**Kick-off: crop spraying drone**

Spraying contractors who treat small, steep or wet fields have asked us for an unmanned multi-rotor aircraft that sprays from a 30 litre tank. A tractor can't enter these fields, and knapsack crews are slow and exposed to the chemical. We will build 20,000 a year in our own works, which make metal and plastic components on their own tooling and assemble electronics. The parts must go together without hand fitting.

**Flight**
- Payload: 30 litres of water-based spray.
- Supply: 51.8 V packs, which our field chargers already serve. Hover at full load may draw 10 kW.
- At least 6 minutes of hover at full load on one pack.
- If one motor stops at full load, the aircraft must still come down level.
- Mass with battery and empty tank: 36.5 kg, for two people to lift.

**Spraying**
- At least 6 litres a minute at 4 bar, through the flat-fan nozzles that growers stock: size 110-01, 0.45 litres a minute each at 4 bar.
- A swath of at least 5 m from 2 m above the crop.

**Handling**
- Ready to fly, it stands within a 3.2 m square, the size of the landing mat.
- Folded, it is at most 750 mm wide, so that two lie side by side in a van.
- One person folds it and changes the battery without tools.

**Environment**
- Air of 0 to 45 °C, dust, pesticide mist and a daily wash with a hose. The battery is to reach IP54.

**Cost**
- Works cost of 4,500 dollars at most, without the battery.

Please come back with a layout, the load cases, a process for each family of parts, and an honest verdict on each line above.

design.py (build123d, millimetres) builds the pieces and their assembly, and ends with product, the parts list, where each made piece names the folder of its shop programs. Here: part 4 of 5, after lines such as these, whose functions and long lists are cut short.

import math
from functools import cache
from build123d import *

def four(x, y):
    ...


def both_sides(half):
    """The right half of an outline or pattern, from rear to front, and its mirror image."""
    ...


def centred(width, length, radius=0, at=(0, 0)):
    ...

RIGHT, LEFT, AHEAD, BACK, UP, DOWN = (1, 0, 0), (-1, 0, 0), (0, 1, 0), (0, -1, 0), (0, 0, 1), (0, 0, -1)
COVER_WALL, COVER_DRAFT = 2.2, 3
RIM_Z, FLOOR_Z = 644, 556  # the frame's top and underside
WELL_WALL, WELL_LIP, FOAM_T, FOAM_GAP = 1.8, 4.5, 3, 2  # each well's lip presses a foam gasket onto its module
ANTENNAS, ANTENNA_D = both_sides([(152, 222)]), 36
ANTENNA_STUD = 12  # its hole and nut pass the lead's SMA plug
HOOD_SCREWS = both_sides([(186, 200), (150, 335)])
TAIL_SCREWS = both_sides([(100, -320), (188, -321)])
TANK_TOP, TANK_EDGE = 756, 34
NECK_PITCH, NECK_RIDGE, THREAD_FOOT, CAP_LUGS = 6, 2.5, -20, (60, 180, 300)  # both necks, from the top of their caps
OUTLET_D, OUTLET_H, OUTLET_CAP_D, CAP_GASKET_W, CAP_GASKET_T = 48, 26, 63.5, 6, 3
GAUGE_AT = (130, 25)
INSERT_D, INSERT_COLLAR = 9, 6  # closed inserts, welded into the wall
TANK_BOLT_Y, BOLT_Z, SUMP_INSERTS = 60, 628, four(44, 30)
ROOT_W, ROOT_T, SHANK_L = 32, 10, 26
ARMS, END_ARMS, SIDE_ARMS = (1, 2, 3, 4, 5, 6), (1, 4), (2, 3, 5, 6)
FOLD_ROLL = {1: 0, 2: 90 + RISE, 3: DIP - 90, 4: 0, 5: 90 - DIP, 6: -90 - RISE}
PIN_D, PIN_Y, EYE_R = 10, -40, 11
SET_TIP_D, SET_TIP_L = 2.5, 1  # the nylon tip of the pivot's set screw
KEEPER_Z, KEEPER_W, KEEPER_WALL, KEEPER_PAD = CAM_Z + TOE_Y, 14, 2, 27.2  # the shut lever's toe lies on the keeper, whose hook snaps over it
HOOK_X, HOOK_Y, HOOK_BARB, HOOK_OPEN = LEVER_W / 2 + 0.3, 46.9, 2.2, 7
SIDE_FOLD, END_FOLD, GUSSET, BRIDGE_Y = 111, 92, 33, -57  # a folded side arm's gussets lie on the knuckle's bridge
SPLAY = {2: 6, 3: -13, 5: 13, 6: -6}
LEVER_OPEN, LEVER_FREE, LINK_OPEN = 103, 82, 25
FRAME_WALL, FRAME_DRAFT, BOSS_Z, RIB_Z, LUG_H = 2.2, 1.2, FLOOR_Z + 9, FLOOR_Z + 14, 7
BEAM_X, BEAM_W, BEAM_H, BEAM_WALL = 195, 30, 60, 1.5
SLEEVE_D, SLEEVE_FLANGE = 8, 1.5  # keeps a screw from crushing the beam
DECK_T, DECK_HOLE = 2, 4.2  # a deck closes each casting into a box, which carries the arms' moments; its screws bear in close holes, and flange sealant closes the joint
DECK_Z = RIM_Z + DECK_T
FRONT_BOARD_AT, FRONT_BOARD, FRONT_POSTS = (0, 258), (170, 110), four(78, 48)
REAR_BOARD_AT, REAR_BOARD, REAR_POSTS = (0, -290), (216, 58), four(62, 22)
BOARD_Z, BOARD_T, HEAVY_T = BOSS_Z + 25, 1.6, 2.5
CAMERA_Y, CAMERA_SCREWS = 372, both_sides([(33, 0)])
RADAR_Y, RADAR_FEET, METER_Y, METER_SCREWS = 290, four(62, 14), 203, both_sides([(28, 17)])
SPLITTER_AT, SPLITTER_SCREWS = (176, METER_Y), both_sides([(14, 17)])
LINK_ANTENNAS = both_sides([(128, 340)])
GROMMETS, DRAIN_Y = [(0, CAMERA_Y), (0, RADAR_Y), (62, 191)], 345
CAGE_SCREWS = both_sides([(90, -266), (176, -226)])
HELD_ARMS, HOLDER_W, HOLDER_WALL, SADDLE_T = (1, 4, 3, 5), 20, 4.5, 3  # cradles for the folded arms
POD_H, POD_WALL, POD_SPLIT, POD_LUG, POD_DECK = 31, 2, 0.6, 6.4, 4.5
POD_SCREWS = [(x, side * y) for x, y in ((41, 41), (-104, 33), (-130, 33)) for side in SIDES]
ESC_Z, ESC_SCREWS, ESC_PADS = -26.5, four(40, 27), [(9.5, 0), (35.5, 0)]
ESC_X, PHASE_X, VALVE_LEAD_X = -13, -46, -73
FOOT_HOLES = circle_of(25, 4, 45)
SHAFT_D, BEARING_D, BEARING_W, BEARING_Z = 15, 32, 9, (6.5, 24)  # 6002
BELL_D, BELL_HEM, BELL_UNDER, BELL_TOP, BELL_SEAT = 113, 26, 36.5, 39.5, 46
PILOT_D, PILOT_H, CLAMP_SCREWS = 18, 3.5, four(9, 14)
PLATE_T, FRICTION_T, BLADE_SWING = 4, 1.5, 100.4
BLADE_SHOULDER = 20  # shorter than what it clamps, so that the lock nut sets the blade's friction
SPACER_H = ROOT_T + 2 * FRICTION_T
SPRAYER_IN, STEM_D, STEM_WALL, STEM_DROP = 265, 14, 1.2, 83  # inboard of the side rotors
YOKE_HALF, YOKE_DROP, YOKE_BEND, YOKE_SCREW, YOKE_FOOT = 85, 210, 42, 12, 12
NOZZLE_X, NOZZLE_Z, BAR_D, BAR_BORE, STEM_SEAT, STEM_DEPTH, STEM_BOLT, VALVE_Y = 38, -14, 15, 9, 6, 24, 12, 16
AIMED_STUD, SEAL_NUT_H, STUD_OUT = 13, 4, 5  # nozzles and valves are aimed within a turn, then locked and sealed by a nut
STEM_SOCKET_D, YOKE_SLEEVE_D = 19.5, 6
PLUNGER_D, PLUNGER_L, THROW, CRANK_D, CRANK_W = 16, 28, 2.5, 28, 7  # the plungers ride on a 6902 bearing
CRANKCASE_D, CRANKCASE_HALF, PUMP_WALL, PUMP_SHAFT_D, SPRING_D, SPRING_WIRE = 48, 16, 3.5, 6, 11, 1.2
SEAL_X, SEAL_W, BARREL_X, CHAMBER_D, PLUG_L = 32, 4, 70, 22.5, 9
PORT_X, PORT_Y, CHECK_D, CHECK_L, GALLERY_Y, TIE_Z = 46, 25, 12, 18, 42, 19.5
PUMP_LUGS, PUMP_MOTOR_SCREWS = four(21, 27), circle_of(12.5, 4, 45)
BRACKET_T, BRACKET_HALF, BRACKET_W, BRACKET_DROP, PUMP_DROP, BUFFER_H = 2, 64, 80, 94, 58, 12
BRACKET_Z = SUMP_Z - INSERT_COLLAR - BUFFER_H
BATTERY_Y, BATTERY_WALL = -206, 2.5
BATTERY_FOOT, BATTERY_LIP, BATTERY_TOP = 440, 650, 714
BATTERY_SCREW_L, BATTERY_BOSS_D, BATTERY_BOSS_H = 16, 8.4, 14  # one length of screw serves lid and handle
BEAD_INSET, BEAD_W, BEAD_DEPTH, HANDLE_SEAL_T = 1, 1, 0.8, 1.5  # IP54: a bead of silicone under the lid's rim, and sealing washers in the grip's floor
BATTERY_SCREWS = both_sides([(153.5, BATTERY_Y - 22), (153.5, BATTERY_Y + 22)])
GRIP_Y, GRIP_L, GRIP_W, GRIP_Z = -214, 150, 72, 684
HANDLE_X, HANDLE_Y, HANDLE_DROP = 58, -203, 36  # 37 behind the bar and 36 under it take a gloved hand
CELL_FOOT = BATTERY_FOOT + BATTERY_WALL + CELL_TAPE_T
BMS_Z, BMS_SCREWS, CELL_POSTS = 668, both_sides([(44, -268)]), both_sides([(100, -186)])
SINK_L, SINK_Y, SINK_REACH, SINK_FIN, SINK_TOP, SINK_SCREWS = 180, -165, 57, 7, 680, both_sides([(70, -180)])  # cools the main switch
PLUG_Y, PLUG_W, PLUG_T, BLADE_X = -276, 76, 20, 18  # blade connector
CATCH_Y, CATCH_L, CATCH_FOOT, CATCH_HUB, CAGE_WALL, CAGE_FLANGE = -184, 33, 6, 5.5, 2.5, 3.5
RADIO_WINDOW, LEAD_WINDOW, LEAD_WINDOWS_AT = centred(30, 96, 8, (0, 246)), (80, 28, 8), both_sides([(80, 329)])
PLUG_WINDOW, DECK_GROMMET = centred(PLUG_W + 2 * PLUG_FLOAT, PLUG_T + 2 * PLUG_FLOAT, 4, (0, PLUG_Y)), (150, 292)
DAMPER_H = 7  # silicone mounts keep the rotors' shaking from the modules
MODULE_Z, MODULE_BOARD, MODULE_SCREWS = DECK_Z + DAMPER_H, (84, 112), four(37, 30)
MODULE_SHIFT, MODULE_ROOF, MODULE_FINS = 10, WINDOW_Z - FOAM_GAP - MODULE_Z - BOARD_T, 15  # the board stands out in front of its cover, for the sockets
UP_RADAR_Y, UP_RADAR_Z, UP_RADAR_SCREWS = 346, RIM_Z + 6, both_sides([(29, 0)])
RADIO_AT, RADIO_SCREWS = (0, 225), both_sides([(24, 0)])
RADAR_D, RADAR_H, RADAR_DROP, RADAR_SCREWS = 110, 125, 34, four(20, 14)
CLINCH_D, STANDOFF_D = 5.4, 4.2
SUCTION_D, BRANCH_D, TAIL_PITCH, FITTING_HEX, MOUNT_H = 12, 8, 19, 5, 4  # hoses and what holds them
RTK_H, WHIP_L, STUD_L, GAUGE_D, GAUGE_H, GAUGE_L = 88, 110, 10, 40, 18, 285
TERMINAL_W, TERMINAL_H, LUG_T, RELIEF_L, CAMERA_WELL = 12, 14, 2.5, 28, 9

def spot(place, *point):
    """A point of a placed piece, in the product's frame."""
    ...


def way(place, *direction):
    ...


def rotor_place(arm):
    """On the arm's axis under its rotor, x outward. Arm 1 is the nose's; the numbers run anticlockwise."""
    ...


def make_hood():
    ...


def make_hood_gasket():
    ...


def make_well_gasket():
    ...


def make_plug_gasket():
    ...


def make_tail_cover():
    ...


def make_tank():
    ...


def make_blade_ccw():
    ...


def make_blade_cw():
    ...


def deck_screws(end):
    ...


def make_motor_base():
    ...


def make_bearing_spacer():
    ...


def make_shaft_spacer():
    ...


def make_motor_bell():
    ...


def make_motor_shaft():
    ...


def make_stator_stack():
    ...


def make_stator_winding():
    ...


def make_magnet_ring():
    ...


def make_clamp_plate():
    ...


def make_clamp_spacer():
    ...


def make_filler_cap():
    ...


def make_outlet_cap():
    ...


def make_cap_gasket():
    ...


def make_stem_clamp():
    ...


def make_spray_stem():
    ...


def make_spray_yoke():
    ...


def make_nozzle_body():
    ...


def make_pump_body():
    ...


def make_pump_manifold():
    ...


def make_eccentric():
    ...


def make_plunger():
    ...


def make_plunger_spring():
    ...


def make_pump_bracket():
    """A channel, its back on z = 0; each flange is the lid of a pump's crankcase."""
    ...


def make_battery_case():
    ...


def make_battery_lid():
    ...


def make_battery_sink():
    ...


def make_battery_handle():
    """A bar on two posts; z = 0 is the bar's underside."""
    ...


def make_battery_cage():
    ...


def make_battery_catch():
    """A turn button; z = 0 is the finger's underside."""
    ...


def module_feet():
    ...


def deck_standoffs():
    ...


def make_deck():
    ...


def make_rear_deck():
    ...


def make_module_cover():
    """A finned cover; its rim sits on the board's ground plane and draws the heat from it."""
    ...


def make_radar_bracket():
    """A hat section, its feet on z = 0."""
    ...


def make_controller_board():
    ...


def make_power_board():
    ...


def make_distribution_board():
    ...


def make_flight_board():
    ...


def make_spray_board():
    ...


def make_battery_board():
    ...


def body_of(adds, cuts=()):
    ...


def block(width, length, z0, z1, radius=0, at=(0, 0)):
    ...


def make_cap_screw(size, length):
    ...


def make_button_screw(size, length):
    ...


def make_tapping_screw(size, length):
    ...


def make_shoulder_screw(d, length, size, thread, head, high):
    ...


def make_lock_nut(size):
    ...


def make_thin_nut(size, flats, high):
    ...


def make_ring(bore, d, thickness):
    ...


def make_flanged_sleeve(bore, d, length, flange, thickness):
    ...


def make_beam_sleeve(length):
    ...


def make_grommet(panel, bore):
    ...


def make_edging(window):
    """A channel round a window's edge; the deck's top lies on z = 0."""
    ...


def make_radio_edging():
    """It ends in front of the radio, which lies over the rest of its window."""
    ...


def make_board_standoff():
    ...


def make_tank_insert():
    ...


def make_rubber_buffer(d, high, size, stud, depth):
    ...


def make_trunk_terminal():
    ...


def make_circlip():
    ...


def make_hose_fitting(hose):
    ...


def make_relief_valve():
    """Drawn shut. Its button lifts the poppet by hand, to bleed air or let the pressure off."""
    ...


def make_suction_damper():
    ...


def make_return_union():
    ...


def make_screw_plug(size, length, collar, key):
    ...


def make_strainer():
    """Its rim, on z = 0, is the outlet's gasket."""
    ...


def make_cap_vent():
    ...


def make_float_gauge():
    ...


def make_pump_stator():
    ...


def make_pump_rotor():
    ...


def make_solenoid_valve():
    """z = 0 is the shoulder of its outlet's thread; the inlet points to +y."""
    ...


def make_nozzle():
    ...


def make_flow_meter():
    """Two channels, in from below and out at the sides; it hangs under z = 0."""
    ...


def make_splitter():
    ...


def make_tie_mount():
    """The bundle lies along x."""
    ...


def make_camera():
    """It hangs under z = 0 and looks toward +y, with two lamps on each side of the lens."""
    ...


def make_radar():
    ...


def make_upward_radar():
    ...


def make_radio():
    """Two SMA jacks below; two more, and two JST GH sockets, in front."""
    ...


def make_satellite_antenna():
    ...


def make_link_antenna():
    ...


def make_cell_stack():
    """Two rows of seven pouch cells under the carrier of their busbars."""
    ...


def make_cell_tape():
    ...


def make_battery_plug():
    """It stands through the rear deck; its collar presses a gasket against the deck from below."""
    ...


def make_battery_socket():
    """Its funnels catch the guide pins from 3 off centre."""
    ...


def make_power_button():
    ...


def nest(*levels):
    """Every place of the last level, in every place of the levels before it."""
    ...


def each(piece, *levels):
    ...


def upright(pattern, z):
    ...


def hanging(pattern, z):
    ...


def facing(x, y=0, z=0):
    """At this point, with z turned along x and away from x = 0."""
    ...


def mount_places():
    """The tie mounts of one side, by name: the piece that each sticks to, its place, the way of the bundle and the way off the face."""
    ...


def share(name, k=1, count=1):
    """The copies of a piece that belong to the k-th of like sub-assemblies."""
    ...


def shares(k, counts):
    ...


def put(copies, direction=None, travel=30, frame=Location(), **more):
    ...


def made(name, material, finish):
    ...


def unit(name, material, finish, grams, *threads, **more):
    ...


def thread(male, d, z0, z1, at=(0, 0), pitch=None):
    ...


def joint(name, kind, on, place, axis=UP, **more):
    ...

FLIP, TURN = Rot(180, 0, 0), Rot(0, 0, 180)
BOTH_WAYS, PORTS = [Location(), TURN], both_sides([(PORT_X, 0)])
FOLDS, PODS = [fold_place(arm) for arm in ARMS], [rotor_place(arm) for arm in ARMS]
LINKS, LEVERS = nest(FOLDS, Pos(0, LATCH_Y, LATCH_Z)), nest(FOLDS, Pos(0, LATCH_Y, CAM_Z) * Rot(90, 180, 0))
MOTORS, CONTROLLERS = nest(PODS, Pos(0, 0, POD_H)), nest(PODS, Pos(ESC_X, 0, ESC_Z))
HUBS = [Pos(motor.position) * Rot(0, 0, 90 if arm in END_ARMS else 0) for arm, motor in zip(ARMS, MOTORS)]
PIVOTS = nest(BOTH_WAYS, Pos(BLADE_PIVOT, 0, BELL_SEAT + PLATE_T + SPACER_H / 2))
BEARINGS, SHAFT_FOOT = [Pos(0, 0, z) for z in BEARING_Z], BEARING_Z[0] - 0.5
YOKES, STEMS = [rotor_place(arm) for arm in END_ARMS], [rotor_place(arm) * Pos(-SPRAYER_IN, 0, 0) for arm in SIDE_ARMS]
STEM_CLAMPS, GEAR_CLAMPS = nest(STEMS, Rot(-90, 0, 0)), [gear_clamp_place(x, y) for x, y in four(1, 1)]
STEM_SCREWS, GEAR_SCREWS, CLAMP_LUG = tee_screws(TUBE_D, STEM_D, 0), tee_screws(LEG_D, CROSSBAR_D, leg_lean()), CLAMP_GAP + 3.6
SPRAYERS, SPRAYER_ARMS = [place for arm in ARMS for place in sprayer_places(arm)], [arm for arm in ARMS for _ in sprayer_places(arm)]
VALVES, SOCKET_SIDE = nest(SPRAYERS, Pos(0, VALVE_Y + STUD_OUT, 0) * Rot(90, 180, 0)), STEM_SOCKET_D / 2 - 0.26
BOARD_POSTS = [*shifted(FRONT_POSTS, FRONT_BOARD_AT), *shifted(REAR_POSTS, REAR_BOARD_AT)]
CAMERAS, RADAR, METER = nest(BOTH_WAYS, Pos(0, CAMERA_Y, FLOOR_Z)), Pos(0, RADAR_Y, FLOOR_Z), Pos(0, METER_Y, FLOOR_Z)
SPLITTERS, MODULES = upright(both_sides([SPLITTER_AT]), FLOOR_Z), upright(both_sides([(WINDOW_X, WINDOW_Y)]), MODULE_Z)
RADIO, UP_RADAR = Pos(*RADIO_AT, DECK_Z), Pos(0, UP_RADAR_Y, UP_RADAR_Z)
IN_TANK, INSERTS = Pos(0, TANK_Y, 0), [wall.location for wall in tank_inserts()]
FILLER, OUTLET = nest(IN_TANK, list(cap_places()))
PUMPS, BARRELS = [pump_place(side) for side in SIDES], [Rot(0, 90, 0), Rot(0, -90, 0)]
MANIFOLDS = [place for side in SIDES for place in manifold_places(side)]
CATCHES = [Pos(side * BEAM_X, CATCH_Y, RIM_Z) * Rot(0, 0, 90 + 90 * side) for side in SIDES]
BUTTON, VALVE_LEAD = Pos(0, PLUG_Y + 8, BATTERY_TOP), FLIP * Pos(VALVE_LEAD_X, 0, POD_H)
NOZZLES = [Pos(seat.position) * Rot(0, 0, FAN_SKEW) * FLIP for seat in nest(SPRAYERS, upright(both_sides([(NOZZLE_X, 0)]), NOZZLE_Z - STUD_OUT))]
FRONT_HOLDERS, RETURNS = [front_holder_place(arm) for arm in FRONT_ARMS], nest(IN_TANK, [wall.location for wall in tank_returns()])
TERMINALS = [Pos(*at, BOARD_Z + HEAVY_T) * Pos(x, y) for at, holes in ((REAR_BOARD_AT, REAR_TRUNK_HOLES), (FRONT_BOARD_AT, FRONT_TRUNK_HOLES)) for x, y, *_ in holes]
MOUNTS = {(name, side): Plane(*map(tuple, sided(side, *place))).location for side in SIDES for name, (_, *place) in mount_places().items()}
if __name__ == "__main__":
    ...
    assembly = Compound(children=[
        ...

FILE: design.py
        *each(make_cap_screw(4, 14), PODS, hanging(POD_SCREWS, -POD_SPLIT - POD_LUG)),  # Pod screw
        *each(make_grommet(POD_WALL, 9), PODS, Pos(PHASE_X, 0, POD_H)),  # Phase grommet
        *each(make_grommet(POD_WALL, 3.5), YOKES, VALVE_LEAD),  # End lead grommet
        *each(make_grommet(POD_WALL, 2), [rotor_place(arm) for arm in SIDE_ARMS], VALVE_LEAD),  # Side lead grommet
        *each(make_controller_board(), CONTROLLERS),  # Controller board
        *each(body_of(block(15, 44, POD_WALL - POD_H - ESC_Z, 0)), CONTROLLERS, upright(ESC_PADS, 0)),  # Thermal pad
        *each(make_button_screw(3, 6), CONTROLLERS, upright(ESC_SCREWS, BOARD_T)),  # Controller screw
        *each(make_motor_base(), MOTORS),  # Motor base
        *each(make_cap_screw(5, 12), MOTORS, hanging(FOOT_HOLES, -POD_DECK)),  # Motor screw
        *each(make_stator_stack(), MOTORS),  # Stator stack
        *each(make_stator_winding(), MOTORS),  # Stator winding
        *each(make_ring(21, BEARING_D, BEARING_W), MOTORS, BEARINGS),  # Bearing outer ring
        *each(make_ring(SHAFT_D, 20.4, BEARING_W), HUBS, BEARINGS),  # Bearing inner ring
        *each(make_bearing_spacer(), MOTORS, Pos(0, 0, BEARING_Z[0] + BEARING_W)),  # Bearing spacer
        *each(make_shaft_spacer(), HUBS, Pos(0, 0, BEARING_Z[0] + BEARING_W)),  # Shaft spacer
        *each(make_motor_bell(), HUBS),  # Motor bell
        *each(make_magnet_ring(), HUBS),  # Magnet ring
        *each(make_motor_shaft(), HUBS),  # Motor shaft
        *each(make_ring(SHAFT_D + 0.2, 20, 0.5), HUBS, Pos(0, 0, SHAFT_FOOT)),  # Wave washer
        *each(make_ring(6.4, 18, 1.6), HUBS, Pos(0, 0, SHAFT_FOOT) * FLIP),  # Retainer washer
        *each(make_button_screw(6, 10), HUBS, Pos(0, 0, SHAFT_FOOT - 1.6) * FLIP),  # Retainer screw
        *each(make_clamp_plate(), HUBS, [Pos(0, 0, BELL_SEAT + z) for z in (0, PLATE_T + SPACER_H)]),  # Clamp plate
        *each(make_clamp_spacer(), HUBS, Pos(0, 0, BELL_SEAT + PLATE_T)),  # Clamp spacer
        *each(make_cap_screw(4, 30), HUBS, upright(CLAMP_SCREWS, BELL_SEAT + 2 * PLATE_T + SPACER_H)),  # Propeller screw
        *each(make_blade_ccw(), HUBS[0::2], PIVOTS),  # Blade ccw
        *each(make_blade_cw(), HUBS[1::2], PIVOTS),  # Blade cw
        *each(make_ring(8.2, 20, FRICTION_T), HUBS, PIVOTS, [FLIP, Location()], Pos(0, 0, ROOT_T / 2)),  # Friction washer
        *each(make_shoulder_screw(8, BLADE_SHOULDER, 6, 11, 13, 5.5), HUBS, PIVOTS, Pos(0, 0, SPACER_H / 2 + PLATE_T - BLADE_SHOULDER)),  # Blade screw
        *each(make_lock_nut(6), HUBS, PIVOTS, Pos(0, 0, -SPACER_H / 2 - PLATE_T) * FLIP),  # Blade nut
        *each(make_spray_yoke(), YOKES),  # Spray yoke
        *each(make_ring(4.3, YOKE_SLEEVE_D, STEM_D), YOKES, hanging([(0, YOKE_SCREW), (0, -YOKE_SCREW)], -POD_H - YOKE_FOOT)),  # Yoke sleeve
        *each(make_button_screw(4, 20), YOKES, hanging([(0, YOKE_SCREW), (0, -YOKE_SCREW)], -POD_H - YOKE_FOOT - STEM_D)),  # Yoke screw
        *each(make_spray_stem(), STEMS),  # Spray stem
        *each(make_stem_clamp(), STEM_CLAMPS, [Location(), Rot(0, 180, 0)]),  # Stem clamp
        *each(make_cap_screw(4, 14), STEM_CLAMPS, upright(STEM_SCREWS, CLAMP_LUG)),  # Stem clamp screw
        *each(make_lock_nut(4), STEM_CLAMPS, hanging(STEM_SCREWS, -CLAMP_LUG)),  # Stem clamp nut
        *each(make_nozzle_body(), SPRAYERS),  # Nozzle body
        *each(make_button_screw(4, 25), SPRAYERS, facing(SOCKET_SIDE, 0, STEM_SEAT + STEM_BOLT)),  # Sprayer bolt
        *each(make_lock_nut(4), SPRAYERS, facing(-SOCKET_SIDE, 0, STEM_SEAT + STEM_BOLT)),  # Sprayer nut
        *each(make_screw_plug(10, 8, 14, 5), SPRAYERS, facing(NOZZLE_X + 20)),  # Gallery plug
        *each(make_nozzle(), NOZZLES),  # Nozzle
        *each(make_solenoid_valve(), VALVES),  # Solenoid valve
        *each(make_thin_nut(10, 14, SEAL_NUT_H), [*NOZZLES, *VALVES], Pos(0, 0, -STUD_OUT)),  # Sealing nut
        IN_TANK * make_tank(),  # Tank-1
        *each(make_tank_insert(), IN_TANK, INSERTS),  # Tank insert
        *each(make_return_union(), RETURNS),  # Return union
        *each(make_beam_sleeve(BEAM_W), IN_TANK, INSERTS[:4], Pos(0, 0, INSERT_COLLAR + BEAM_W)),  # Tank sleeve
        *each(make_cap_screw(5, 40), IN_TANK, INSERTS[:4], Pos(0, 0, INSERT_COLLAR + BEAM_W + SLEEVE_FLANGE)),  # Tank screw
        FILLER * make_filler_cap(),  # Filler cap-1
        FILLER * Pos(0, 0, -2.5 - CAP_GASKET_T) * make_cap_gasket(),  # Cap gasket-1
        FILLER * make_cap_vent(),  # Cap vent-1
        IN_TANK * Pos(*GAUGE_AT, TANK_TOP) * make_float_gauge(),  # Float gauge-1
        OUTLET * Pos(0, 0, -2.5) * FLIP * make_strainer(),  # Strainer-1
        OUTLET * make_outlet_cap(),  # Outlet cap-1
        *each(make_rubber_buffer(15, BUFFER_H, 5, 8, 7), IN_TANK, INSERTS[4:], Pos(0, 0, INSERT_COLLAR)),  # Pump mount
        *each(make_button_screw(5, 8), IN_TANK, hanging(SUMP_INSERTS, BRACKET_Z - BRACKET_T)),  # Pump mount screw
        IN_TANK * Pos(0, 0, BRACKET_Z) * make_pump_bracket(),  # Pump bracket-1
        *each(make_flanged_sleeve(4, CLINCH_D, 0.9, 7.9, 2), PUMPS, upright(PUMP_LUGS, CRANKCASE_HALF + BRACKET_T)),  # Pump clinch nut
        *each(make_cap_screw(4, 10), PUMPS, hanging(PUMP_LUGS, CRANKCASE_HALF - PUMP_WALL)),  # Pump screw
        *each(make_pump_body(), PUMPS),  # Pump body
        *each(make_pump_stator(), PUMPS, FLIP * Pos(0, 0, CRANKCASE_HALF)),  # Pump stator
        *each(make_pump_rotor(), PUMPS, FLIP * Pos(0, 0, CRANKCASE_HALF)),  # Pump rotor
        *each(make_button_screw(3, 8), PUMPS, upright(PUMP_MOTOR_SCREWS, PUMP_WALL - CRANKCASE_HALF)),  # Pump motor screw
        *each(make_eccentric(), PUMPS),  # Eccentric
        *each(make_circlip(), PUMPS, Pos(0, 0, CRANK_W / 2)),  # Eccentric circlip
        *each(make_ring(SHAFT_D, CRANK_D, CRANK_W), PUMPS, Pos(0, THROW, -CRANK_W / 2)),  # Eccentric bearing
        *each(make_plunger(), PUMPS, BARRELS, Pos(0, 0, CRANK_D / 2)),  # Plunger
        *each(make_plunger_spring(), PUMPS, BARRELS, Pos(0, 0, CRANK_D / 2 + 4)),  # Plunger spring
        *each(make_ring(PLUNGER_D - 0.6, CHAMBER_D - 0.1, SEAL_W), PUMPS, BARRELS, Pos(0, 0, SEAL_X)),  # Plunger seal
        *each(make_ring(PLUNGER_D + 1, CHAMBER_D - 0.43, 0.4), PUMPS, BARRELS, Pos(0, 0, SEAL_X + SEAL_W)),  # Seal retaining ring
        *each(make_screw_plug(24, PLUG_L, 29, 12), PUMPS, BARRELS, Pos(0, 0, BARREL_X)),  # Barrel plug
        *each(make_pump_manifold(), MANIFOLDS),  # Pump manifold
        *each(make_ring(6, CHECK_D, CHECK_L), MANIFOLDS, upright(PORTS, GALLERY_Y - PORT_Y - CHECK_L / 2)),  # Check valve
        *each(make_cap_screw(4, 90), MANIFOLDS[0::2], hanging(four(PORT_X, TIE_Z), 0)),  # Tie bolt
        *each(make_lock_nut(4), MANIFOLDS[1::2], hanging(four(PORT_X, TIE_Z), 0)),  # Tie nut
        *each(make_hose_fitting(SUCTION_D), MANIFOLDS[0::2], facing(PORT_X + 20)),  # Suction fitting
        *each(make_hose_fitting(BRANCH_D), MANIFOLDS[1::2], facing(PORT_X + 20)),  # Delivery fitting
        *each(make_suction_damper(), MANIFOLDS[0::2], facing(-PORT_X - 20)),  # Suction damper
        *each(make_relief_valve(), MANIFOLDS[1::2], facing(-PORT_X - 20)),  # Relief valve
        METER * make_flow_meter(),  # Flow meter-1
        *each(make_splitter(), SPLITTERS),  # Splitter
        *each(make_button_screw(4, 10), [*nest(METER, hanging(METER_SCREWS, -3)), *nest(SPLITTERS, hanging(SPLITTER_SCREWS, -3))]),  # Plumbing screw
        *each(make_tie_mount(), list(MOUNTS.values())),  # Tie mount
        *each(make_board_standoff(), upright(BOARD_POSTS[:4], BOSS_Z)),  # Board standoff
        *each(make_rubber_buffer(12, BOARD_Z - BOSS_Z, 4, 8, 8), upright(BOARD_POSTS[4:], BOSS_Z)),  # Board mount
        Pos(*FRONT_BOARD_AT, BOARD_Z) * make_distribution_board(),  # Distribution board-1
        Pos(*REAR_BOARD_AT, BOARD_Z) * make_power_board(),  # Power board-1
        Pos(0, PLUG_Y, 0) * make_battery_plug(),  # Battery plug-1
        Pos(0, PLUG_Y, RIM_Z - FOAM_GAP) * make_plug_gasket(),  # Plug gasket-1
        *each(make_trunk_terminal(), TERMINALS),  # Trunk terminal
        *each(make_button_screw(6, 12), TERMINALS, Pos(0, 0, TERMINAL_H + LUG_T)),  # Terminal screw
        *each(make_button_screw(4, 8), upright(BOARD_POSTS, BOARD_Z + HEAVY_T)),  # Board screw
        *each(make_grommet(FRAME_WALL, 2.3), hanging([*GROMMETS[:2], (0, -CAMERA_Y)], FLOOR_Z)),  # Frame grommet
        Pos(*GROMMETS[2], FLOOR_Z) * FLIP * make_grommet(FRAME_WALL, 6),  # Pump lead grommet-1
        Pos(*DECK_GROMMET, DECK_Z) * make_grommet(DECK_T, 2.3),  # Deck grommet-1
        *each(make_camera(), CAMERAS),  # Camera
        *each(make_button_screw(4, 10), CAMERAS, hanging(CAMERA_SCREWS, -3)),  # Camera screw
        RADAR * make_radar_bracket(),  # Radar bracket-1
        RADAR * Pos(0, 0, -RADAR_DROP) * make_radar(),  # Radar-1
        *each(make_button_screw(4, 8), RADAR, upright(RADAR_SCREWS, BRACKET_T - RADAR_DROP)),  # Radar screw
        *each(make_button_screw(4, 10), RADAR, hanging(RADAR_FEET, -BRACKET_T)),  # Radar bracket screw
        *each(make_link_antenna(), hanging(LINK_ANTENNAS, FLOOR_Z)),  # Link antenna
        Pos(*ANTENNAS[0], DECK_Z) * make_satellite_antenna(),  # Compass antenna-1
        Pos(*ANTENNAS[1], DECK_Z) * make_satellite_antenna(),  # Satellite antenna-1
        *each(make_thin_nut(ANTENNA_STUD, 18, 6), [*upright(LINK_ANTENNAS, FLOOR_Z + FRAME_WALL), *hanging(ANTENNAS, RIM_Z)]),  # Antenna nut
        Pos(0, 0, RIM_Z) * make_deck(),  # Deck-1
        Pos(0, 0, RIM_Z) * make_rear_deck(),  # Rear deck-1
        *each(make_button_screw(4, 10), upright([*deck_screws(1), *deck_screws(-1)], DECK_Z)),  # Deck screw
        *each(make_flanged_sleeve(4, CLINCH_D, 0.9, 7.9, 2), hanging([*HOOD_SCREWS, *TAIL_SCREWS], RIM_Z)),  # Deck clinch nut
        *each(make_ring(3, STANDOFF_D, 6), upright(deck_standoffs(), RIM_Z)),  # Deck standoff
        *each(make_flanged_sleeve(3, STANDOFF_D, 0.9, 6.3, 1.5), hanging(module_feet(), RIM_Z)),  # Module clinch nut
        *each(make_rubber_buffer(7, DAMPER_H, 3, 4.5, 4), upright(module_feet(), DECK_Z)),  # Module mount
        *each(make_edging(centred(*LEAD_WINDOW)), upright(LEAD_WINDOWS_AT, DECK_Z)),  # Window edging
        Pos(0, 0, DECK_Z) * make_radio_edging(),  # Radio edging-1
        Pos(0, 0, DECK_Z) * make_hood_gasket(),  # Hood gasket-1
        *each(make_well_gasket(), MODULES, Pos(0, 0, BOARD_T + MODULE_ROOF)),  # Well gasket
        MODULES[0] * make_spray_board(),  # Spray board-1
        MODULES[1] * make_flight_board(),  # Flight board-1
        *each(make_module_cover(), MODULES, Pos(0, 0, BOARD_T)),  # Module cover
        *each(make_button_screw(3, 8), MODULES, upright(MODULE_SCREWS, BOARD_T + 3)),  # Module screw
        RADIO * make_radio(),  # Radio-1
        *each(make_button_screw(3, 6), RADIO, hanging(RADIO_SCREWS, -DECK_T)),  # Radio screw
        UP_RADAR * make_upward_radar(),  # Upward radar-1
        *each(make_button_screw(3, 8), UP_RADAR, upright(UP_RADAR_SCREWS, 2.5)),  # Upward radar screw
        Location() * make_hood(),  # Hood-1
        *each(make_button_screw(4, 8), upright(HOOD_SCREWS, DECK_Z + WELL_WALL)),  # Hood screw
        Location() * make_tail_cover(),  # Tail cover-1
        *each(make_button_screw(4, 8), upright(TAIL_SCREWS, DECK_Z + COVER_WALL)),  # Tail screw
        Location() * make_battery_cage(),  # Battery cage-1
        *each(make_button_screw(4, 12), hanging(CAGE_SCREWS, FLOOR_Z - CAGE_FLANGE)),  # Cage screw
        *each(make_flanged_sleeve(5, 7, 10, 10, 1), CATCHES),  # Rivet nut
        *each(make_battery_catch(), CATCHES, Pos(0, 0, 1 + CATCH_FOOT)),  # Battery catch
        *each(make_ring(6.4, 12, 0.5), CATCHES, Pos(0, 0, 1 + CATCH_FOOT + CATCH_HUB)),  # Catch washer
        *each(make_shoulder_screw(6, 12, 5, 9.5, 10, 4.5), CATCHES, Pos(0, 0, 1)),  # Catch screw
        Location() * make_battery_case(),  # Battery case-1
        Pos(0, BATTERY_Y, CELL_FOOT) * make_cell_tape(),  # Cell tape-1
        Location() * make_cell_stack(),  # Cell stack-1
        Pos(0, 0, BMS_Z) * make_battery_board(),  # Battery board-1
        Pos(0, PLUG_Y, 0) * make_battery_socket(),  # Battery socket-1
        Location() * make_battery_sink(),  # Battery sink-1
        Pos(0, SINK_Y - SINK_REACH + 19, BMS_Z) * body_of(block(SINK_L, 38, -1, 0)),  # Battery thermal pad-1
        *each(make_button_screw(3, 8), upright(SINK_SCREWS, BMS_Z + HEAVY_T)),  # Sink screw
        *each(make_tapping_screw(2.9, 9.5), upright(BMS_SCREWS, BMS_Z + HEAVY_T)),  # Battery board screw
        *each(make_button_screw(3, 8), upright(CELL_POSTS, BMS_Z + HEAVY_T)),  # Stack screw
        Location() * make_battery_lid(),  # Battery lid-1

        *each(make_tapping_screw(4.2, BATTERY_SCREW_L), upright(BATTERY_SCREWS, BATTERY_LIP + BATTERY_WALL)),  # Lid screw
        Pos(0, HANDLE_Y, GRIP_Z + HANDLE_DROP) * make_battery_handle(),  # Battery handle-1
        *each(make_ring(4.2, 9, HANDLE_SEAL_T), hanging(both_sides([(HANDLE_X, HANDLE_Y)]), GRIP_Z - BATTERY_WALL)),  # Handle washer
        *each(make_tapping_screw(4.2, BATTERY_SCREW_L), hanging(both_sides([(HANDLE_X, HANDLE_Y)]), GRIP_Z - BATTERY_WALL - HANDLE_SEAL_T)),  # Handle screw
        BUTTON * make_power_button(),  # Power button-1
        BUTTON * Pos(0, 0, -BATTERY_WALL) * FLIP * make_thin_nut(16, 18, 3),  # Button nut-1
    ])

    CAST, NYLON, TUBING, SHEET, STAINLESS = "aluminium A380", "PA6-GF30", "aluminium 6061-T6", "aluminium 5052-H32", "stainless steel 304"
    MOTOR = "frameless outrunner motor 100 x 18, 77 rpm/V, 52 V 3600 W"
    PUMP_MOTOR = "brushless outrunner motor 5013, 70 rpm/V, 36 V 80 W, 6 mm shaft with a flat and a groove"
    BUTTON_UNIT = "piezo push button 16 mm with a light ring, 24 V 0.2 A, IP68"
    LONG_TUBES = {2: "Front left tube", 3: "Rear left tube", 5: "Rear right tube", 6: "Front right tube"}
    M10_STUD, LONG_STUD = thread(True, 10, 0, -8, pitch=1), thread(True, 10, 0, -AIMED_STUD, pitch=1)
    MADE = {
        (CAST, "black paint"): ["Front frame", "Rear frame", "Knuckle", "Arm root", "Latch lever", "Leg socket", "Motor mount", "Controller case",
                                "Motor base", "Motor bell", "Clamp spacer", "Module cover"],
        (NYLON, "black plastic"): ["Blade ccw", "Blade cw",
                                   "Gear clamp left", "Gear clamp right", "Stem clamp", "Nozzle body", "Pump body",
                                   "Pump manifold", "Battery handle", "Battery cage", "Battery catch", "End holder", "Side holder", "Front holder"],
        (TUBING, "black anodised"): ["Landing frame", "Crossbar", "Spray stem", "Spray yoke", "Clamp plate"],
        (TUBING, "aluminium"): ["Bearing spacer", "Shaft spacer"],
        ("aluminium 6063-T6", "black anodised"): ["Side beam", "Battery sink"],
        (SHEET, "black anodised"): ["Deck", "Rear deck", "Pump bracket", "Radar bracket"],
        (STAINLESS, "stainless steel"): ["Hinge pin", "Motor shaft", "Plunger spring"],
        ("stainless steel 303", "stainless steel"): ["Barrel nut", "Lever pivot"],
        ("stainless steel 420", "stainless steel"): ["Plunger"],
        ("sintered steel", "steel"): ["Eccentric"],
        ("sintered bronze", "bronze"): ["Cam shoe"],
        ("PA6", "black plastic"): ["Lever keeper"],
        ("foam", "black rubber"): ["Hood gasket", "Well gasket", "Plug gasket"],  # closed-cell EPDM, self-adhesive
        ("ASA", "#d3d4dc plastic"): ["Hood", "Tail cover"],
        ("PC-ABS V0", "#3a4254 plastic"): ["Battery case", "Battery lid"],
        ("HDPE", "#f2f2f4 plastic"): ["Tank"],
        ("PP", "#85868f plastic"): ["Filler cap", "Outlet cap"],
        ("rubber EPDM", "black rubber"): ["Pod gasket", "Skid pad", "Knuckle seal", "Tube seal"],
        ("rubber FKM", "black rubber"): ["Cap gasket"],
        ("FR4", "green"): ["Controller board", "Power board", "Distribution board", "Flight board", "Spray board", "Battery board"]}
    STANDARD = {  # every screw that goes into metal without a lock nut carries a locking patch, DIN 267-28
        "ISO4762 M4x10": ["Pump screw"], "ISO4762 M4x14": ["Gear clamp screw", "Stem clamp screw", "Pod screw"], "ISO4762 M4x30": ["Propeller screw"],
        "ISO4762 M4x90": ["Tie bolt"], "ISO4762 M5x12": ["Motor screw"], "ISO4762 M5x14": ["Socket screw"], "ISO4762 M5x16": ["Knuckle screw"],
        "ISO4762 M5x40": ["Beam bolt", "Holder screw", "Tank screw"], "ISO4762 M5x45": ["Leg bolt"],
        "ISO4762 M6x90": ["Latch screw"],  # its patch keeps the latch's setting
        "ISO7380 M3x6": ["Controller screw", "Radio screw"], "ISO7380 M3x8": ["Pump motor screw", "Upward radar screw", "Stack screw", "Module screw", "Sink screw"],
        "ISO7380 M4x8": ["Beam screw", "Board screw", "Radar screw", "Hood screw", "Tail screw"],
        "ISO7380 M4x10": ["Plumbing screw", "Camera screw", "Radar bracket screw", "Deck screw"],
        "ISO7380 M4x12": ["Cage screw"], "ISO7380 M4x20": ["Yoke screw"], "ISO7380 M5x45": ["Front holder screw"], "ISO7380 M6x12": ["Terminal screw"],
        "ISO7380 M4x25": ["Sprayer bolt"], "ISO7380 M5x8": ["Pump mount screw"], "ISO7380 M6x10": ["Retainer screw"],
        "TAPPING 2.9x9.5": ["Battery board screw"], "TAPPING 4.2x16": ["Lid screw", "Handle screw"],
        "ISO10511 M4": ["Gear clamp nut", "Stem clamp nut", "Sprayer nut", "Tie nut"], "ISO7040 M5": ["Beam nut", "Leg nut", "Holder nut", "Front holder nut"],
        "ISO7040 M6": ["Blade nut"], "ISO7040 M8": ["Hinge nut"], "ISO4035 M12": ["Antenna nut"], "ISO7089 M5": ["Beam washer"], "ISO7089 M8": ["Hinge washer"],
        "CLINCH M4": ["Pump clinch nut", "Deck clinch nut"], "CLINCH M3": ["Module clinch nut"], "STANDOFF M3x6": ["Deck standoff"], "MAGNET 4x3": ["Lock magnet"],
        "BEARING 6002": ["Bearing outer ring", "Bearing inner ring"], "BEARING 6902": ["Eccentric bearing"]}
    pieces = {
        **{name: made(name, *kind) for kind, names in MADE.items() for name in names},
        **{name: {"bought": size} for size, names in STANDARD.items() for name in names},
        "Short tube": unit("carbon fibre tube 50 x 46, 340 long, drilled", "carbon fibre", "#1b1d24 plastic", 159),
        **{name: unit(f"carbon fibre tube 50 x 46, 653 long, drilled and labelled for arm {arm}, peg holes at {FOLD_ROLL[arm] % 360} degrees to the latch",
                      "carbon fibre", "#1b1d24 plastic", 305) for arm, name in LONG_TUBES.items()},
        "Latch spring stack": unit("stack of eight disc springs 12.5 x 6.2 x 1, nested in pairs, 8.8 free, 2500 N at 8.2", "stainless spring steel", "stainless steel", 5.8),
        "Pivot set screw": unit("set screw M4 x 8 with a nylon tip 2.5 x 1 and a locking patch", "alloy steel 12.9", "blackened steel", 0.5, thread(True, 4, 0, SET_TIP_L - 8)),
        "Eccentric circlip": unit("shaft circlip DIN 471 6 x 0.7, groove 5.7 x 0.8", "spring steel", "blackened steel", 0.1, flexible=True),
        "Sealing nut": unit("sealing lock nut M10x1 with an FKM ring", "acetal", "black plastic", 0.6, thread(False, 10, 0, SEAL_NUT_H, pitch=1)),
        "Relief valve": unit("relief valve 6 bar, 5 l/min, with a bleed button, M10x1 and hose 8 x 6", "acetal", "black plastic", 18, M10_STUD),
        "Suction damper": unit("diaphragm pulsation damper 10 cm3, FKM, M10x1", "PP", "black plastic", 14, M10_STUD),
        "Return union": unit("spin-weld union for hose 8 x 6, HDPE", "HDPE", "white plastic", 2.5),
        "Trunk terminal": unit("solder-in screw terminal M6, 250 A, tinned brass", "brass", "nickel", 15, thread(False, 6, TERMINAL_H, 3)),
        "Board mount": unit("rubber buffer mount 12 x 25 M4, 70 Shore A, stud and tapped hole", "steel and chloroprene", "black rubber", 7,
                            thread(True, 4, 0, -8), thread(False, 4, 25, 17)),
        "Module mount": unit("silicone gel buffer mount 7 x 7 M3, stud and tapped hole", "brass and silicone", "grey rubber", 1,
                             thread(True, 3, 0, -4.5), thread(False, 3, DAMPER_H, DAMPER_H - 4)),
        "Battery thermal pad": unit("silicone thermal gap pad 180 x 38, 1.2 thick squeezed to 1, self-adhesive", "silicone", "grey rubber", 17),
        "Root rivet": unit("blind rivet 4 x 10, dome, stainless A2, ISO 15983, grip 5 to 6.5", STAINLESS, "stainless steel", 1.6, set=True),  # set wet, in the tube's epoxy
        "Hinge bush": unit("flanged plain bush 10 x 12 x 7, flange 18, plastic", "filled pa6 with solid lubricant", "dark grey plastic", 0.56),
        "Lock sensor": unit("Hall switch 5 mm, countersunk, on at 30 mT, 12 V 10 mA, IP67, with leads", "PBT", "black plastic", 2),
        "End saddle washer": unit("saddle washer M5 for 20 mm tube", "PA6", "black plastic", 1),
        "Side saddle washer": unit("saddle washer M5 for 24 mm tube", "PA6", "black plastic", 1),
        "Stator stack": unit(MOTOR, "silicon steel", "steel", 270),
        "Stator winding": unit(MOTOR, "copper", "copper", 150),
        "Magnet ring": unit(MOTOR, "steel", "blackened steel", 165),
        "Wave washer": unit("wave spring washer 15.2 x 20, 0.5 fitted", "spring steel", "steel", 0.4),
        "Catch washer": unit("wave spring washer 6.4 x 12, 20 N at 0.5 fitted", "stainless spring steel", "stainless steel", 0.2),
        "Beam sleeve": unit("flanged compression limiter 5.3 x 8 x 25", "aluminium", "black anodised", 2.4),
        **dict.fromkeys(["Front holder sleeve", "Tank sleeve"], unit("flanged compression limiter 5.3 x 8 x 30", "aluminium", "black anodised", 2.8)),
        "Yoke sleeve": unit("compression limiter 4.3 x 6 x 14", STAINLESS, "stainless steel", 1.5),
        "Seal retaining ring": unit("toothed push-in retaining ring for a 22 mm bore", "stainless spring steel", "stainless steel", 0.5),
        "Retainer washer": unit("large washer ISO7093 M6, 18 x 1.6", STAINLESS, "stainless steel", 2.8),
        "Handle washer": unit("bonded sealing washer 4.2 x 9, A2 with an EPDM face, 1.5 fitted", STAINLESS, "stainless steel", 0.4),
        "Friction washer": unit("nylon washer 8.2 x 20 x 1.5", "PA6", "white plastic", 0.45),
        "Blade screw": unit("shoulder screw 8 x 20, M6, ISO 7379, 12.9", "alloy steel 12.9", "blackened steel", 15.1, thread(True, 6, 0, -11)),
        "Catch screw": unit("shoulder screw 6 x 12, M5, ISO 7379, 12.9", "alloy steel 12.9", "blackened steel", 6.5, thread(True, 5, 0, -9.5)),
        "Rivet nut": unit("rivet nut M5 x 10 as set, flat head", "zinc steel", "zinc steel", 2, thread(False, 5, 1, -10)),
        "Board standoff": unit("male-female hexagon standoff M4 x 25 + 8, brass", "brass", "nickel", 9, thread(True, 4, 0, -8), thread(False, 4, 25, 17)),
        **{f"{name} grommet": unit(f"slit sealing grommet for a 16 mm hole, 2 mm panel, for {leads} mm", "rubber", "black rubber", 2, flexible=True)  # one bore for all leads
           for name, leads in (("Phase", "three leads of 4.6"), ("End lead", "two leads of 2.2"), ("Side lead", "one lead of 2.2"),
                               ("Frame", "one lead of 2.4 to 2.6"), ("Deck", "one lead of 2.4 to 2.6"), ("Pump lead", "three leads of 2.6 to 3.2"))},
        **{f"{name} edging": unit(f"grommet edging strip for a 2 mm panel, self-adhesive, {length} long", "rubber", "black rubber", grams, flexible=True)
           for name, length, grams in (("Window", 202, 1.5), ("Radio", 99, 0.7))},
        "Thermal pad": unit("silicone thermal gap pad 15 x 44, 3 thick squeezed to 2.5, self-adhesive", "silicone", "grey rubber", 4.1),
        "Tank insert": unit("closed spin-weld insert M5, HDPE with a brass thread", "HDPE", "white plastic", 4, thread(False, 5, INSERT_COLLAR, -6)),
        "Pump mount": unit("rubber buffer mount 15 x 12 M5, stud and tapped hole", "steel and chloroprene", "black rubber", 8,
                           thread(True, 5, 0, -8), thread(False, 5, BUFFER_H, BUFFER_H - 7)),
        "Cap vent": unit("push-in tank vent 12 mm", "PP", "#85868f plastic", 2),
        "Float gauge": unit("float level gauge 285 mm, 3.3 V, with a barbed, sealed bung and an M8 socket", "PP", "#b9bac2 plastic", 60),
        "Strainer": unit("suction strainer 42 x 72, 100 mesh, with an FKM rim and two unions for 12 mm hose", "PP", "blue plastic", 24),
        "Suction fitting": unit("compression fitting M10x1, hose 12 x 8, straight", "acetal", "black plastic", 2, M10_STUD),
        "Delivery fitting": unit("compression fitting M10x1, hose 8 x 6, straight", "acetal", "black plastic", 2, M10_STUD),
        "Gallery plug": unit("sealing screw plug M10x1", "acetal", "black plastic", 1.5, M10_STUD),
        "Barrel plug": unit("sealing screw plug M24x1.5", "acetal", "black plastic", 8, thread(True, 24, 0, -PLUG_L, pitch=1.5)),
        "Plunger seal": unit("rod seal 16 x 22 x 4, FKM u-cup", "rubber FKM", "brown rubber", 1),
        "Check valve": unit("cartridge check valve 12 x 18 with FKM seals, 10 bar", "acetal", "white plastic", 2),
        "Pump stator": unit(PUMP_MOTOR, "aluminium, steel and copper", "black anodised", 130, *(thread(False, 3, 0, 6, at) for at in PUMP_MOTOR_SCREWS)),
        "Pump rotor": unit(PUMP_MOTOR, "aluminium and steel", "black anodised", 85),
        "Solenoid valve": unit("solenoid valve 2/2, closed at rest, 12 V 3 W, 8 bar, M10x1 and hose 8 x 6", "PA6-GF30", "black plastic", 62, LONG_STUD),
        "Nozzle": unit("flat fan nozzle 110-01 with cap, M10x1", "acetal", "#d8742c plastic", 7, LONG_STUD),
        "Flow meter": unit("electromagnetic flow meter, two channels, 12 V 1 W, IP67", "PP", "black plastic", 130),
        "Splitter": unit("hose manifold, five unions for hose 8 x 6", "PP", "black plastic", 20),
        "Tie mount": unit("self-adhesive cable tie mount 12.5 x 12.5", "PA66", "black plastic", 0.4),
        "Camera": unit("camera 720p with four LEDs, 12 V 3 W, IP67", "PC-ABS", "black plastic", 85),
        "Radar": unit("all-round radar 24 GHz, 12 V 9 W, IP67", "PC-ABS", "#2a2c32 plastic", 520, *(thread(False, 4, 0, -8, at) for at in RADAR_SCREWS)),
        "Upward radar": unit("upward radar 24 GHz, 12 V 3 W, IP67", "PC-ABS", "black plastic", 35),
        "Radio": unit("radio link and RTK receiver module, 12 V 3 W, IP67", "aluminium", "black anodised",
                      140, *(thread(False, 3, 0, 6, at) for at in RADIO_SCREWS)),
        "Satellite antenna": unit("helical GNSS antenna 36 x 88, sealed M12 stud, with lead", "ASA", "#c3c4cc plastic", 45, thread(True, ANTENNA_STUD, 0, -STUD_L)),
        "Compass antenna": unit("helical GNSS antenna 36 x 88 with a CAN compass in its head, 12 V 0.3 W, sealed M12 stud, with leads", "ASA", "#c3c4cc plastic",
                                52, thread(True, ANTENNA_STUD, 0, -STUD_L)),  # on the side away from the trunk
        "Link antenna": unit("whip antenna 2.4 and 5.8 GHz, sealed M12 stud, with lead", "ASA", "black plastic", 20, thread(True, ANTENNA_STUD, 0, -STUD_L)),
        "Cell stack": unit("lithium polymer cell stack 14S, 51.8 V 29 Ah, with a 500 A fuse link, tabs, balance lead and thermistor",
                           "lithium polymer", "aluminium", 8900,
                           *(thread(False, 3, BMS_Z, BMS_Z - 8, at) for at in CELL_POSTS)),
        "Cell tape": unit("double-sided acrylic foam tape 272 x 66, 1 thick", "foam", "grey rubber", 13),
        "Battery plug": unit("blade power connector 250 A 80 V with two signal pins and guide pins, male, for boards", "PBT-GF30 and copper", "black plastic", 145),
        "Battery socket": unit("blade power connector 250 A 80 V with two signal pins and guide funnels, female, for boards", "PBT-GF30 and copper", "black plastic", 70),
        "Power button": unit(BUTTON_UNIT, "aluminium", "black anodised", 8, thread(True, 16, 0, -14, pitch=1)),
        "Button nut": unit(BUTTON_UNIT, "brass", "nickel", 2.4, thread(False, 16, 0, 3, pitch=1))}

    def tube_of(arm):
        return f"Short tube-{END_ARMS.index(arm) + 1}" if arm in END_ARMS else f"{LONG_TUBES[arm]}-1"

    def grommet_of(arm):
        return f"End lead grommet-{END_ARMS.index(arm) + 1}" if arm in END_ARMS else f"Side lead grommet-{SIDE_ARMS.index(arm) + 1}"

    def blades_of(arm):
        return share("Blade ccw" if arm % 2 else "Blade cw", (arm + 1) // 2, 2)

    def sprayers_of(arm):
        return [k for k, owner in enumerate(SPRAYER_ARMS, 1) if owner == arm]

    def holder_of(arm):
        return f"{'End' if arm in END_ARMS else 'Side'} holder-{HELD_ARMS.index(arm) % 2 + 1}"

    def parked(arm):
        """The blades lie together along the arm."""
        x, y, _ = way(HUBS[arm - 1].inverse() * PODS[arm - 1], 1, 0, 0)
        swing = 85 if arm in END_ARMS else 92  # to either side of the open latch, or tips together
        return {f"rotor {arm}": round(math.degrees(math.atan2(x, -y))) + SPLAY.get(arm, 0), f"blade {arm}a": swing, f"blade {arm}b": -swing}

    def unlatched(arm):
        return {f"hook {arm}": HOOK_OPEN, f"latch lever {arm}": LEVER_FREE, f"latch link {arm}": LINK_OPEN}

    BATTERY = shares(1, {"Battery case": 1, "Cell tape": 1, "Cell stack": 1, "Battery board": 1, "Battery socket": 1,
                         "Battery sink": 1, "Battery thermal pad": 1, "Sink screw": 2, "Battery board screw": 2, "Stack screw": 2, "Battery lid": 1,
                         "Lid screw": 4, "Battery handle": 1, "Handle washer": 2, "Handle screw": 2, "Power button": 1, "Button nut": 1})
    DECK_INSERTS = shares(1, {"Deck clinch nut": 4, "Module clinch nut": 8, "Deck standoff": 2})
    DECK_EDGINGS = shares(1, {"Window edging": 2, "Radio edging": 1})
    bodies = {"frame": ["Front frame-1", "Rear frame-1"], "battery": BATTERY,
              "filler cap": ["Filler cap-1", "Cap gasket-1", "Cap vent-1"], "outlet cap": ["Outlet cap-1"]}
    joints = [joint("battery", "slide", "frame", Pos(0, BATTERY_Y, BATTERY_FOOT), range=[0, 220], comes_out=True,
                    after={"catch 1": 90, "catch 2": 90}, holds_by="hand"),  # its weight and the catches keep it
              *(joint(name, "screw", "frame", cap, pitch=NECK_PITCH, range=[0, 720], comes_out=True)
                for name, cap in (("filler cap", FILLER), ("outlet cap", OUTLET)))]
    joins = [["Cap vent-1", "Filler cap-1", "snap"], ["Cap gasket-1", "Filler cap-1", "press"], ["Float gauge-1", "Tank-1", "snap"],
             ["Strainer-1", "Tank-1", "press"],  # only pushed in: the outlet cap clamps its rim
             ["Cell tape-1", "Battery case-1", "glue"], ["Cell stack-1", "Cell tape-1", "glue"], ["Battery lid-1", "Battery case-1", "glue"],
             ["Battery socket-1", "Battery board-1", "solder"], ["Battery plug-1", "Power board-1", "solder"],
             *([f"Tie mount-{k}", f"{mount_places()[name][0]}-{2 if side < 0 and name[-1].isdigit() else 1}", "glue"]
               for k, (name, side) in enumerate(MOUNTS, 1)),
             ["Cell stack-1", "Battery board-1", "solder"], ["Battery thermal pad-1", "Battery sink-1", "glue"],
             ["Hood gasket-1", "Deck-1", "glue"], ["Plug gasket-1", "Battery plug-1", "glue"],
             *([edging, "Deck-1", "glue"] for edging in DECK_EDGINGS),
             *([terminal, board, "solder"] for k, board in enumerate(("Power board-1", "Distribution board-1"), 1) for terminal in share("Trunk terminal", k, 2)),
             *([beam, frame, "glue"] for beam in share("Side beam", 1, 2) for frame in bodies["frame"]),
             *([insert, "Tank-1", "weld"] for insert in shares(1, {"Tank insert": 8, "Return union": 2})),
             *([nut, "Pump bracket-1", "press"] for nut in share("Pump clinch nut", 1, 8)),
             *([nut, "Rear deck-1", "press"] for nut in share("Deck clinch nut", 2, 4)),
             *([copy, "Deck-1", "press"] for copy in DECK_INSERTS)]
    stops, drives, followers, springs, limbs = [{"joint": "battery", "at": 0, "between": ["Battery case-1", "Battery cage-1"]}], [], [], [], []

    for k, fold, link, lever, hub in zip(ARMS, FOLDS, LINKS, LEVERS, HUBS):
        arm, rotor, cam_on_shoe = f"arm {k}", f"rotor {k}", [f"Latch lever-{k}", f"Cam shoe-{k}"]
        bodies[arm] = [tube_of(k), grommet_of(k), *shares(k, {
            "Arm root": 1, "Hinge bush": 2, "Tube seal": 1, "Cam shoe": 1, "Lever keeper": 1, "Lock sensor": 1, "Root rivet": 2,
            "Motor mount": 1, "Pod gasket": 1, "Controller case": 1, "Pod screw": 6,
            "Phase grommet": 1, "Controller board": 1, "Thermal pad": 2, "Controller screw": 4, "Motor base": 1, "Motor screw": 4, "Stator stack": 1,
            "Stator winding": 1, "Bearing outer ring": 2, "Bearing spacer": 1})]
        if k in END_ARMS:
            bodies[arm] += shares(END_ARMS.index(k) + 1, {"Spray yoke": 1, "Yoke sleeve": 2, "Yoke screw": 2})
        else:
            n = SIDE_ARMS.index(k) + 1
            bodies[arm] += shares(n, {"Spray stem": 1, "Stem clamp": 2, "Stem clamp screw": 3, "Stem clamp nut": 3})
            joins += [[half, tube_of(k), "clamp"] for half in share("Stem clamp", n, 2)]
        for n in sprayers_of(k):
            bodies[arm] += shares(n, {"Nozzle body": 1, "Sprayer bolt": 1, "Sprayer nut": 1, "Gallery plug": 1, "Nozzle": 2, "Solenoid valve": 1, "Sealing nut": 2})
            bodies[arm].append(f"Sealing nut-{len(NOZZLES) + n}")
        bodies[rotor] = shares(k, {"Motor bell": 1, "Magnet ring": 1, "Motor shaft": 1, "Shaft spacer": 1, "Bearing inner ring": 2,
                                   "Wave washer": 1, "Retainer washer": 1, "Retainer screw": 1,
                                   "Clamp plate": 2, "Clamp spacer": 1, "Propeller screw": 4, "Friction washer": 4, "Blade screw": 2, "Blade nut": 2})
        bodies[f"latch link {k}"] = shares(k, {"Barrel nut": 1, "Latch screw": 1, "Latch spring stack": 1, "Lever pivot": 1, "Pivot set screw": 1})
        bodies[f"latch lever {k}"] = shares(k, {"Latch lever": 1, "Lock magnet": 1})
        limbs.append({"name": f"hook {k}", "of": f"Lever keeper-{k}", "box": [[HOOK_X - 3, KEEPER_PAD + 1, -KEEPER_W], [HOOK_X + 5, HOOK_Y + 12, KEEPER_W]],
                      "at": spot(fold, HOOK_X + KEEPER_WALL / 2, KEEPER_PAD + 1, KEEPER_Z), "axis": way(fold, *DOWN), "range": [0, HOOK_OPEN]})
        joins += [[tube_of(k), f"Arm root-{k}", "glue"], [f"Cam shoe-{k}", f"Arm root-{k}", "glue"], [f"Lever keeper-{k}", tube_of(k), "glue"],
                  [f"Lock magnet-{k}", f"Latch lever-{k}", "glue"], [f"Lock sensor-{k}", f"Lever keeper-{k}", "glue"],
                  [f"Motor mount-{k}", tube_of(k), "clamp"], [f"Controller case-{k}", tube_of(k), "clamp"],
                  [f"Stator stack-{k}", f"Motor base-{k}", "glue"], [f"Magnet ring-{k}", f"Motor bell-{k}", "glue"],
                  [f"Motor shaft-{k}", f"Motor bell-{k}", "press"],
                  *([ring, f"Motor shaft-{k}", "press"] for ring in share("Bearing inner ring", k, 2)),
                  *([pad, f"Controller case-{k}", "glue"] for pad in share("Thermal pad", k, 2)),
                  [f"Knuckle seal-{k}", f"Knuckle-{k}", "press"], [f"Tube seal-{k}", tube_of(k), "press"],
                  *([ring, f"Motor base-{k}", "press"] for ring in share("Bearing outer ring", k, 2)),
                  *([bush, f"Arm root-{k}", "press"] for bush in share("Hinge bush", k, 2))]
        angle, rear = END_FOLD if k in END_ARMS else SIDE_FOLD, {2: 3, 6: 5}.get(k)
        first = {**parked(rear), **unlatched(rear), f"arm {rear}": SIDE_FOLD} if rear else {}  # a rear arm folds before the front arm of its side
        joints += [joint(arm, "hinge", "frame", fold * Pos(0, PIN_Y, 0), (1, 0, 0), range=[0, angle],
                         after={**first, **parked(k), **unlatched(k)}, holds_by=cam_on_shoe),
                   joint(f"latch link {k}", "hinge", "frame", link, (-1, 0, 0), range=[0, LINK_OPEN],
                         after={**parked(k), f"latch lever {k}": LEVER_FREE}, holds_by="hand"),
                   joint(f"latch lever {k}", "hinge", f"latch link {k}", lever, (1, 0, 0), range=[0, LEVER_OPEN],
                         after={**parked(k), f"hook {k}": HOOK_OPEN}, holds_by=[f"Lever keeper-{k}", f"Latch lever-{k}"]),
                   joint(rotor, "hinge", arm, hub)]
        stops += [{"joint": arm, "at": 0, "between": [f"Arm root-{k}", f"Knuckle-{k}"]},
                  {"joint": arm, "at": angle, "between": [tube_of(k), holder_of(k)] if k in END_ARMS else [f"Arm root-{k}", f"Knuckle-{k}"]},
                  {"joint": f"latch lever {k}", "at": 0, "between": [f"Latch lever-{k}", f"Lever keeper-{k}"]},
                  {"joint": f"latch link {k}", "at": LINK_OPEN, "between": [f"Latch screw-{k}", f"Knuckle-{k}"]}]
        drives.append({"joint": rotor, "by": [f"Stator stack-{k}", f"Magnet ring-{k}"], "rated": 6, "peak": 10,
                       "speed": 24000})  # speed without load; it hovers at 2200 rpm and 5.4 N m
        for letter, blade, washer, pivot in zip("ab", blades_of(k), share("Friction washer", k, 4)[::2], PIVOTS):
            bodies[f"blade {k}{letter}"] = [blade]
            joints.append(joint(f"blade {k}{letter}", "hinge", rotor, hub * pivot, range=[-BLADE_SWING, BLADE_SWING], holds_by=[washer, blade]))

    for k, pump, catch in zip((1, 2), PUMPS, CATCHES):
        bodies[f"pump {k}"], bodies[f"catch {k}"] = [f"Pump rotor-{k}", f"Eccentric-{k}", f"Eccentric bearing-{k}"], [f"Battery catch-{k}"]
        joints += [joint(f"pump {k}", "hinge", "frame", pump),
                   joint(f"catch {k}", "hinge", "frame", catch, holds_by=[f"Catch washer-{k}", f"Battery catch-{k}"])]
        joins += [[f"Eccentric-{k}", f"Pump rotor-{k}", "press"], [f"Eccentric bearing-{k}", f"Eccentric-{k}", "press"],
                  [f"Eccentric circlip-{k}", f"Pump rotor-{k}", "snap"], [f"Rivet nut-{k}", f"Side beam-{k}", "crimp"], [f"Well gasket-{k}", f"Module cover-{k}", "glue"],
                  *([pad, f"Landing frame-{k}", "press"] for pad in share("Skid pad", k, 2))]
        drives.append({"joint": f"pump {k}", "by": [f"Pump stator-{k}", f"Pump rotor-{k}"], "rated": 0.23,
                       "peak": 0.34, "speed": 12600})  # at the driver's 1.7 and 2.5 A
        for n, barrel in zip((2 * k - 1, 2 * k), nest(pump, BARRELS)):
            bodies[f"plunger {n}"] = [f"Plunger-{n}"]
            joints.append(joint(f"plunger {n}", "slide", "frame", barrel * Pos(0, 0, SEAL_X), range=[-THROW, THROW]))
            joins += [[f"{name}-{n}", f"Pump body-{k}", "press"]
                      for name in ("Plunger seal", "Seal retaining ring")]  # the ring's teeth spring back 0.5 and bite; drawn as fitted
            followers.append({"joint": f"plunger {n}", "between": [f"Plunger-{n}", f"Eccentric bearing-{k}"], "toward": -1})
            springs.append({"copy": f"Plunger spring-{n}", "from": ["frame", spot(barrel, 0, 0, BARREL_X - PLUG_L)],
                            "to": [f"plunger {n}", spot(barrel, 0, 0, CRANK_D / 2 + 4)]})

    def aside(name, steps, direction, travel=30, frame=Location(), **more):
        """A sub-assembly, built first and then put in."""
        return [{"group": name, "steps": steps}, put("@" + name, direction, travel, frame, **more)]

    def clamp_steps(halves, screws, nuts, frame):
        return [put(halves[0], UP, 40, frame), put(halves[1], DOWN, 40, frame), put(screws, UP, 20, frame), put(nuts, DOWN, 10, frame)]
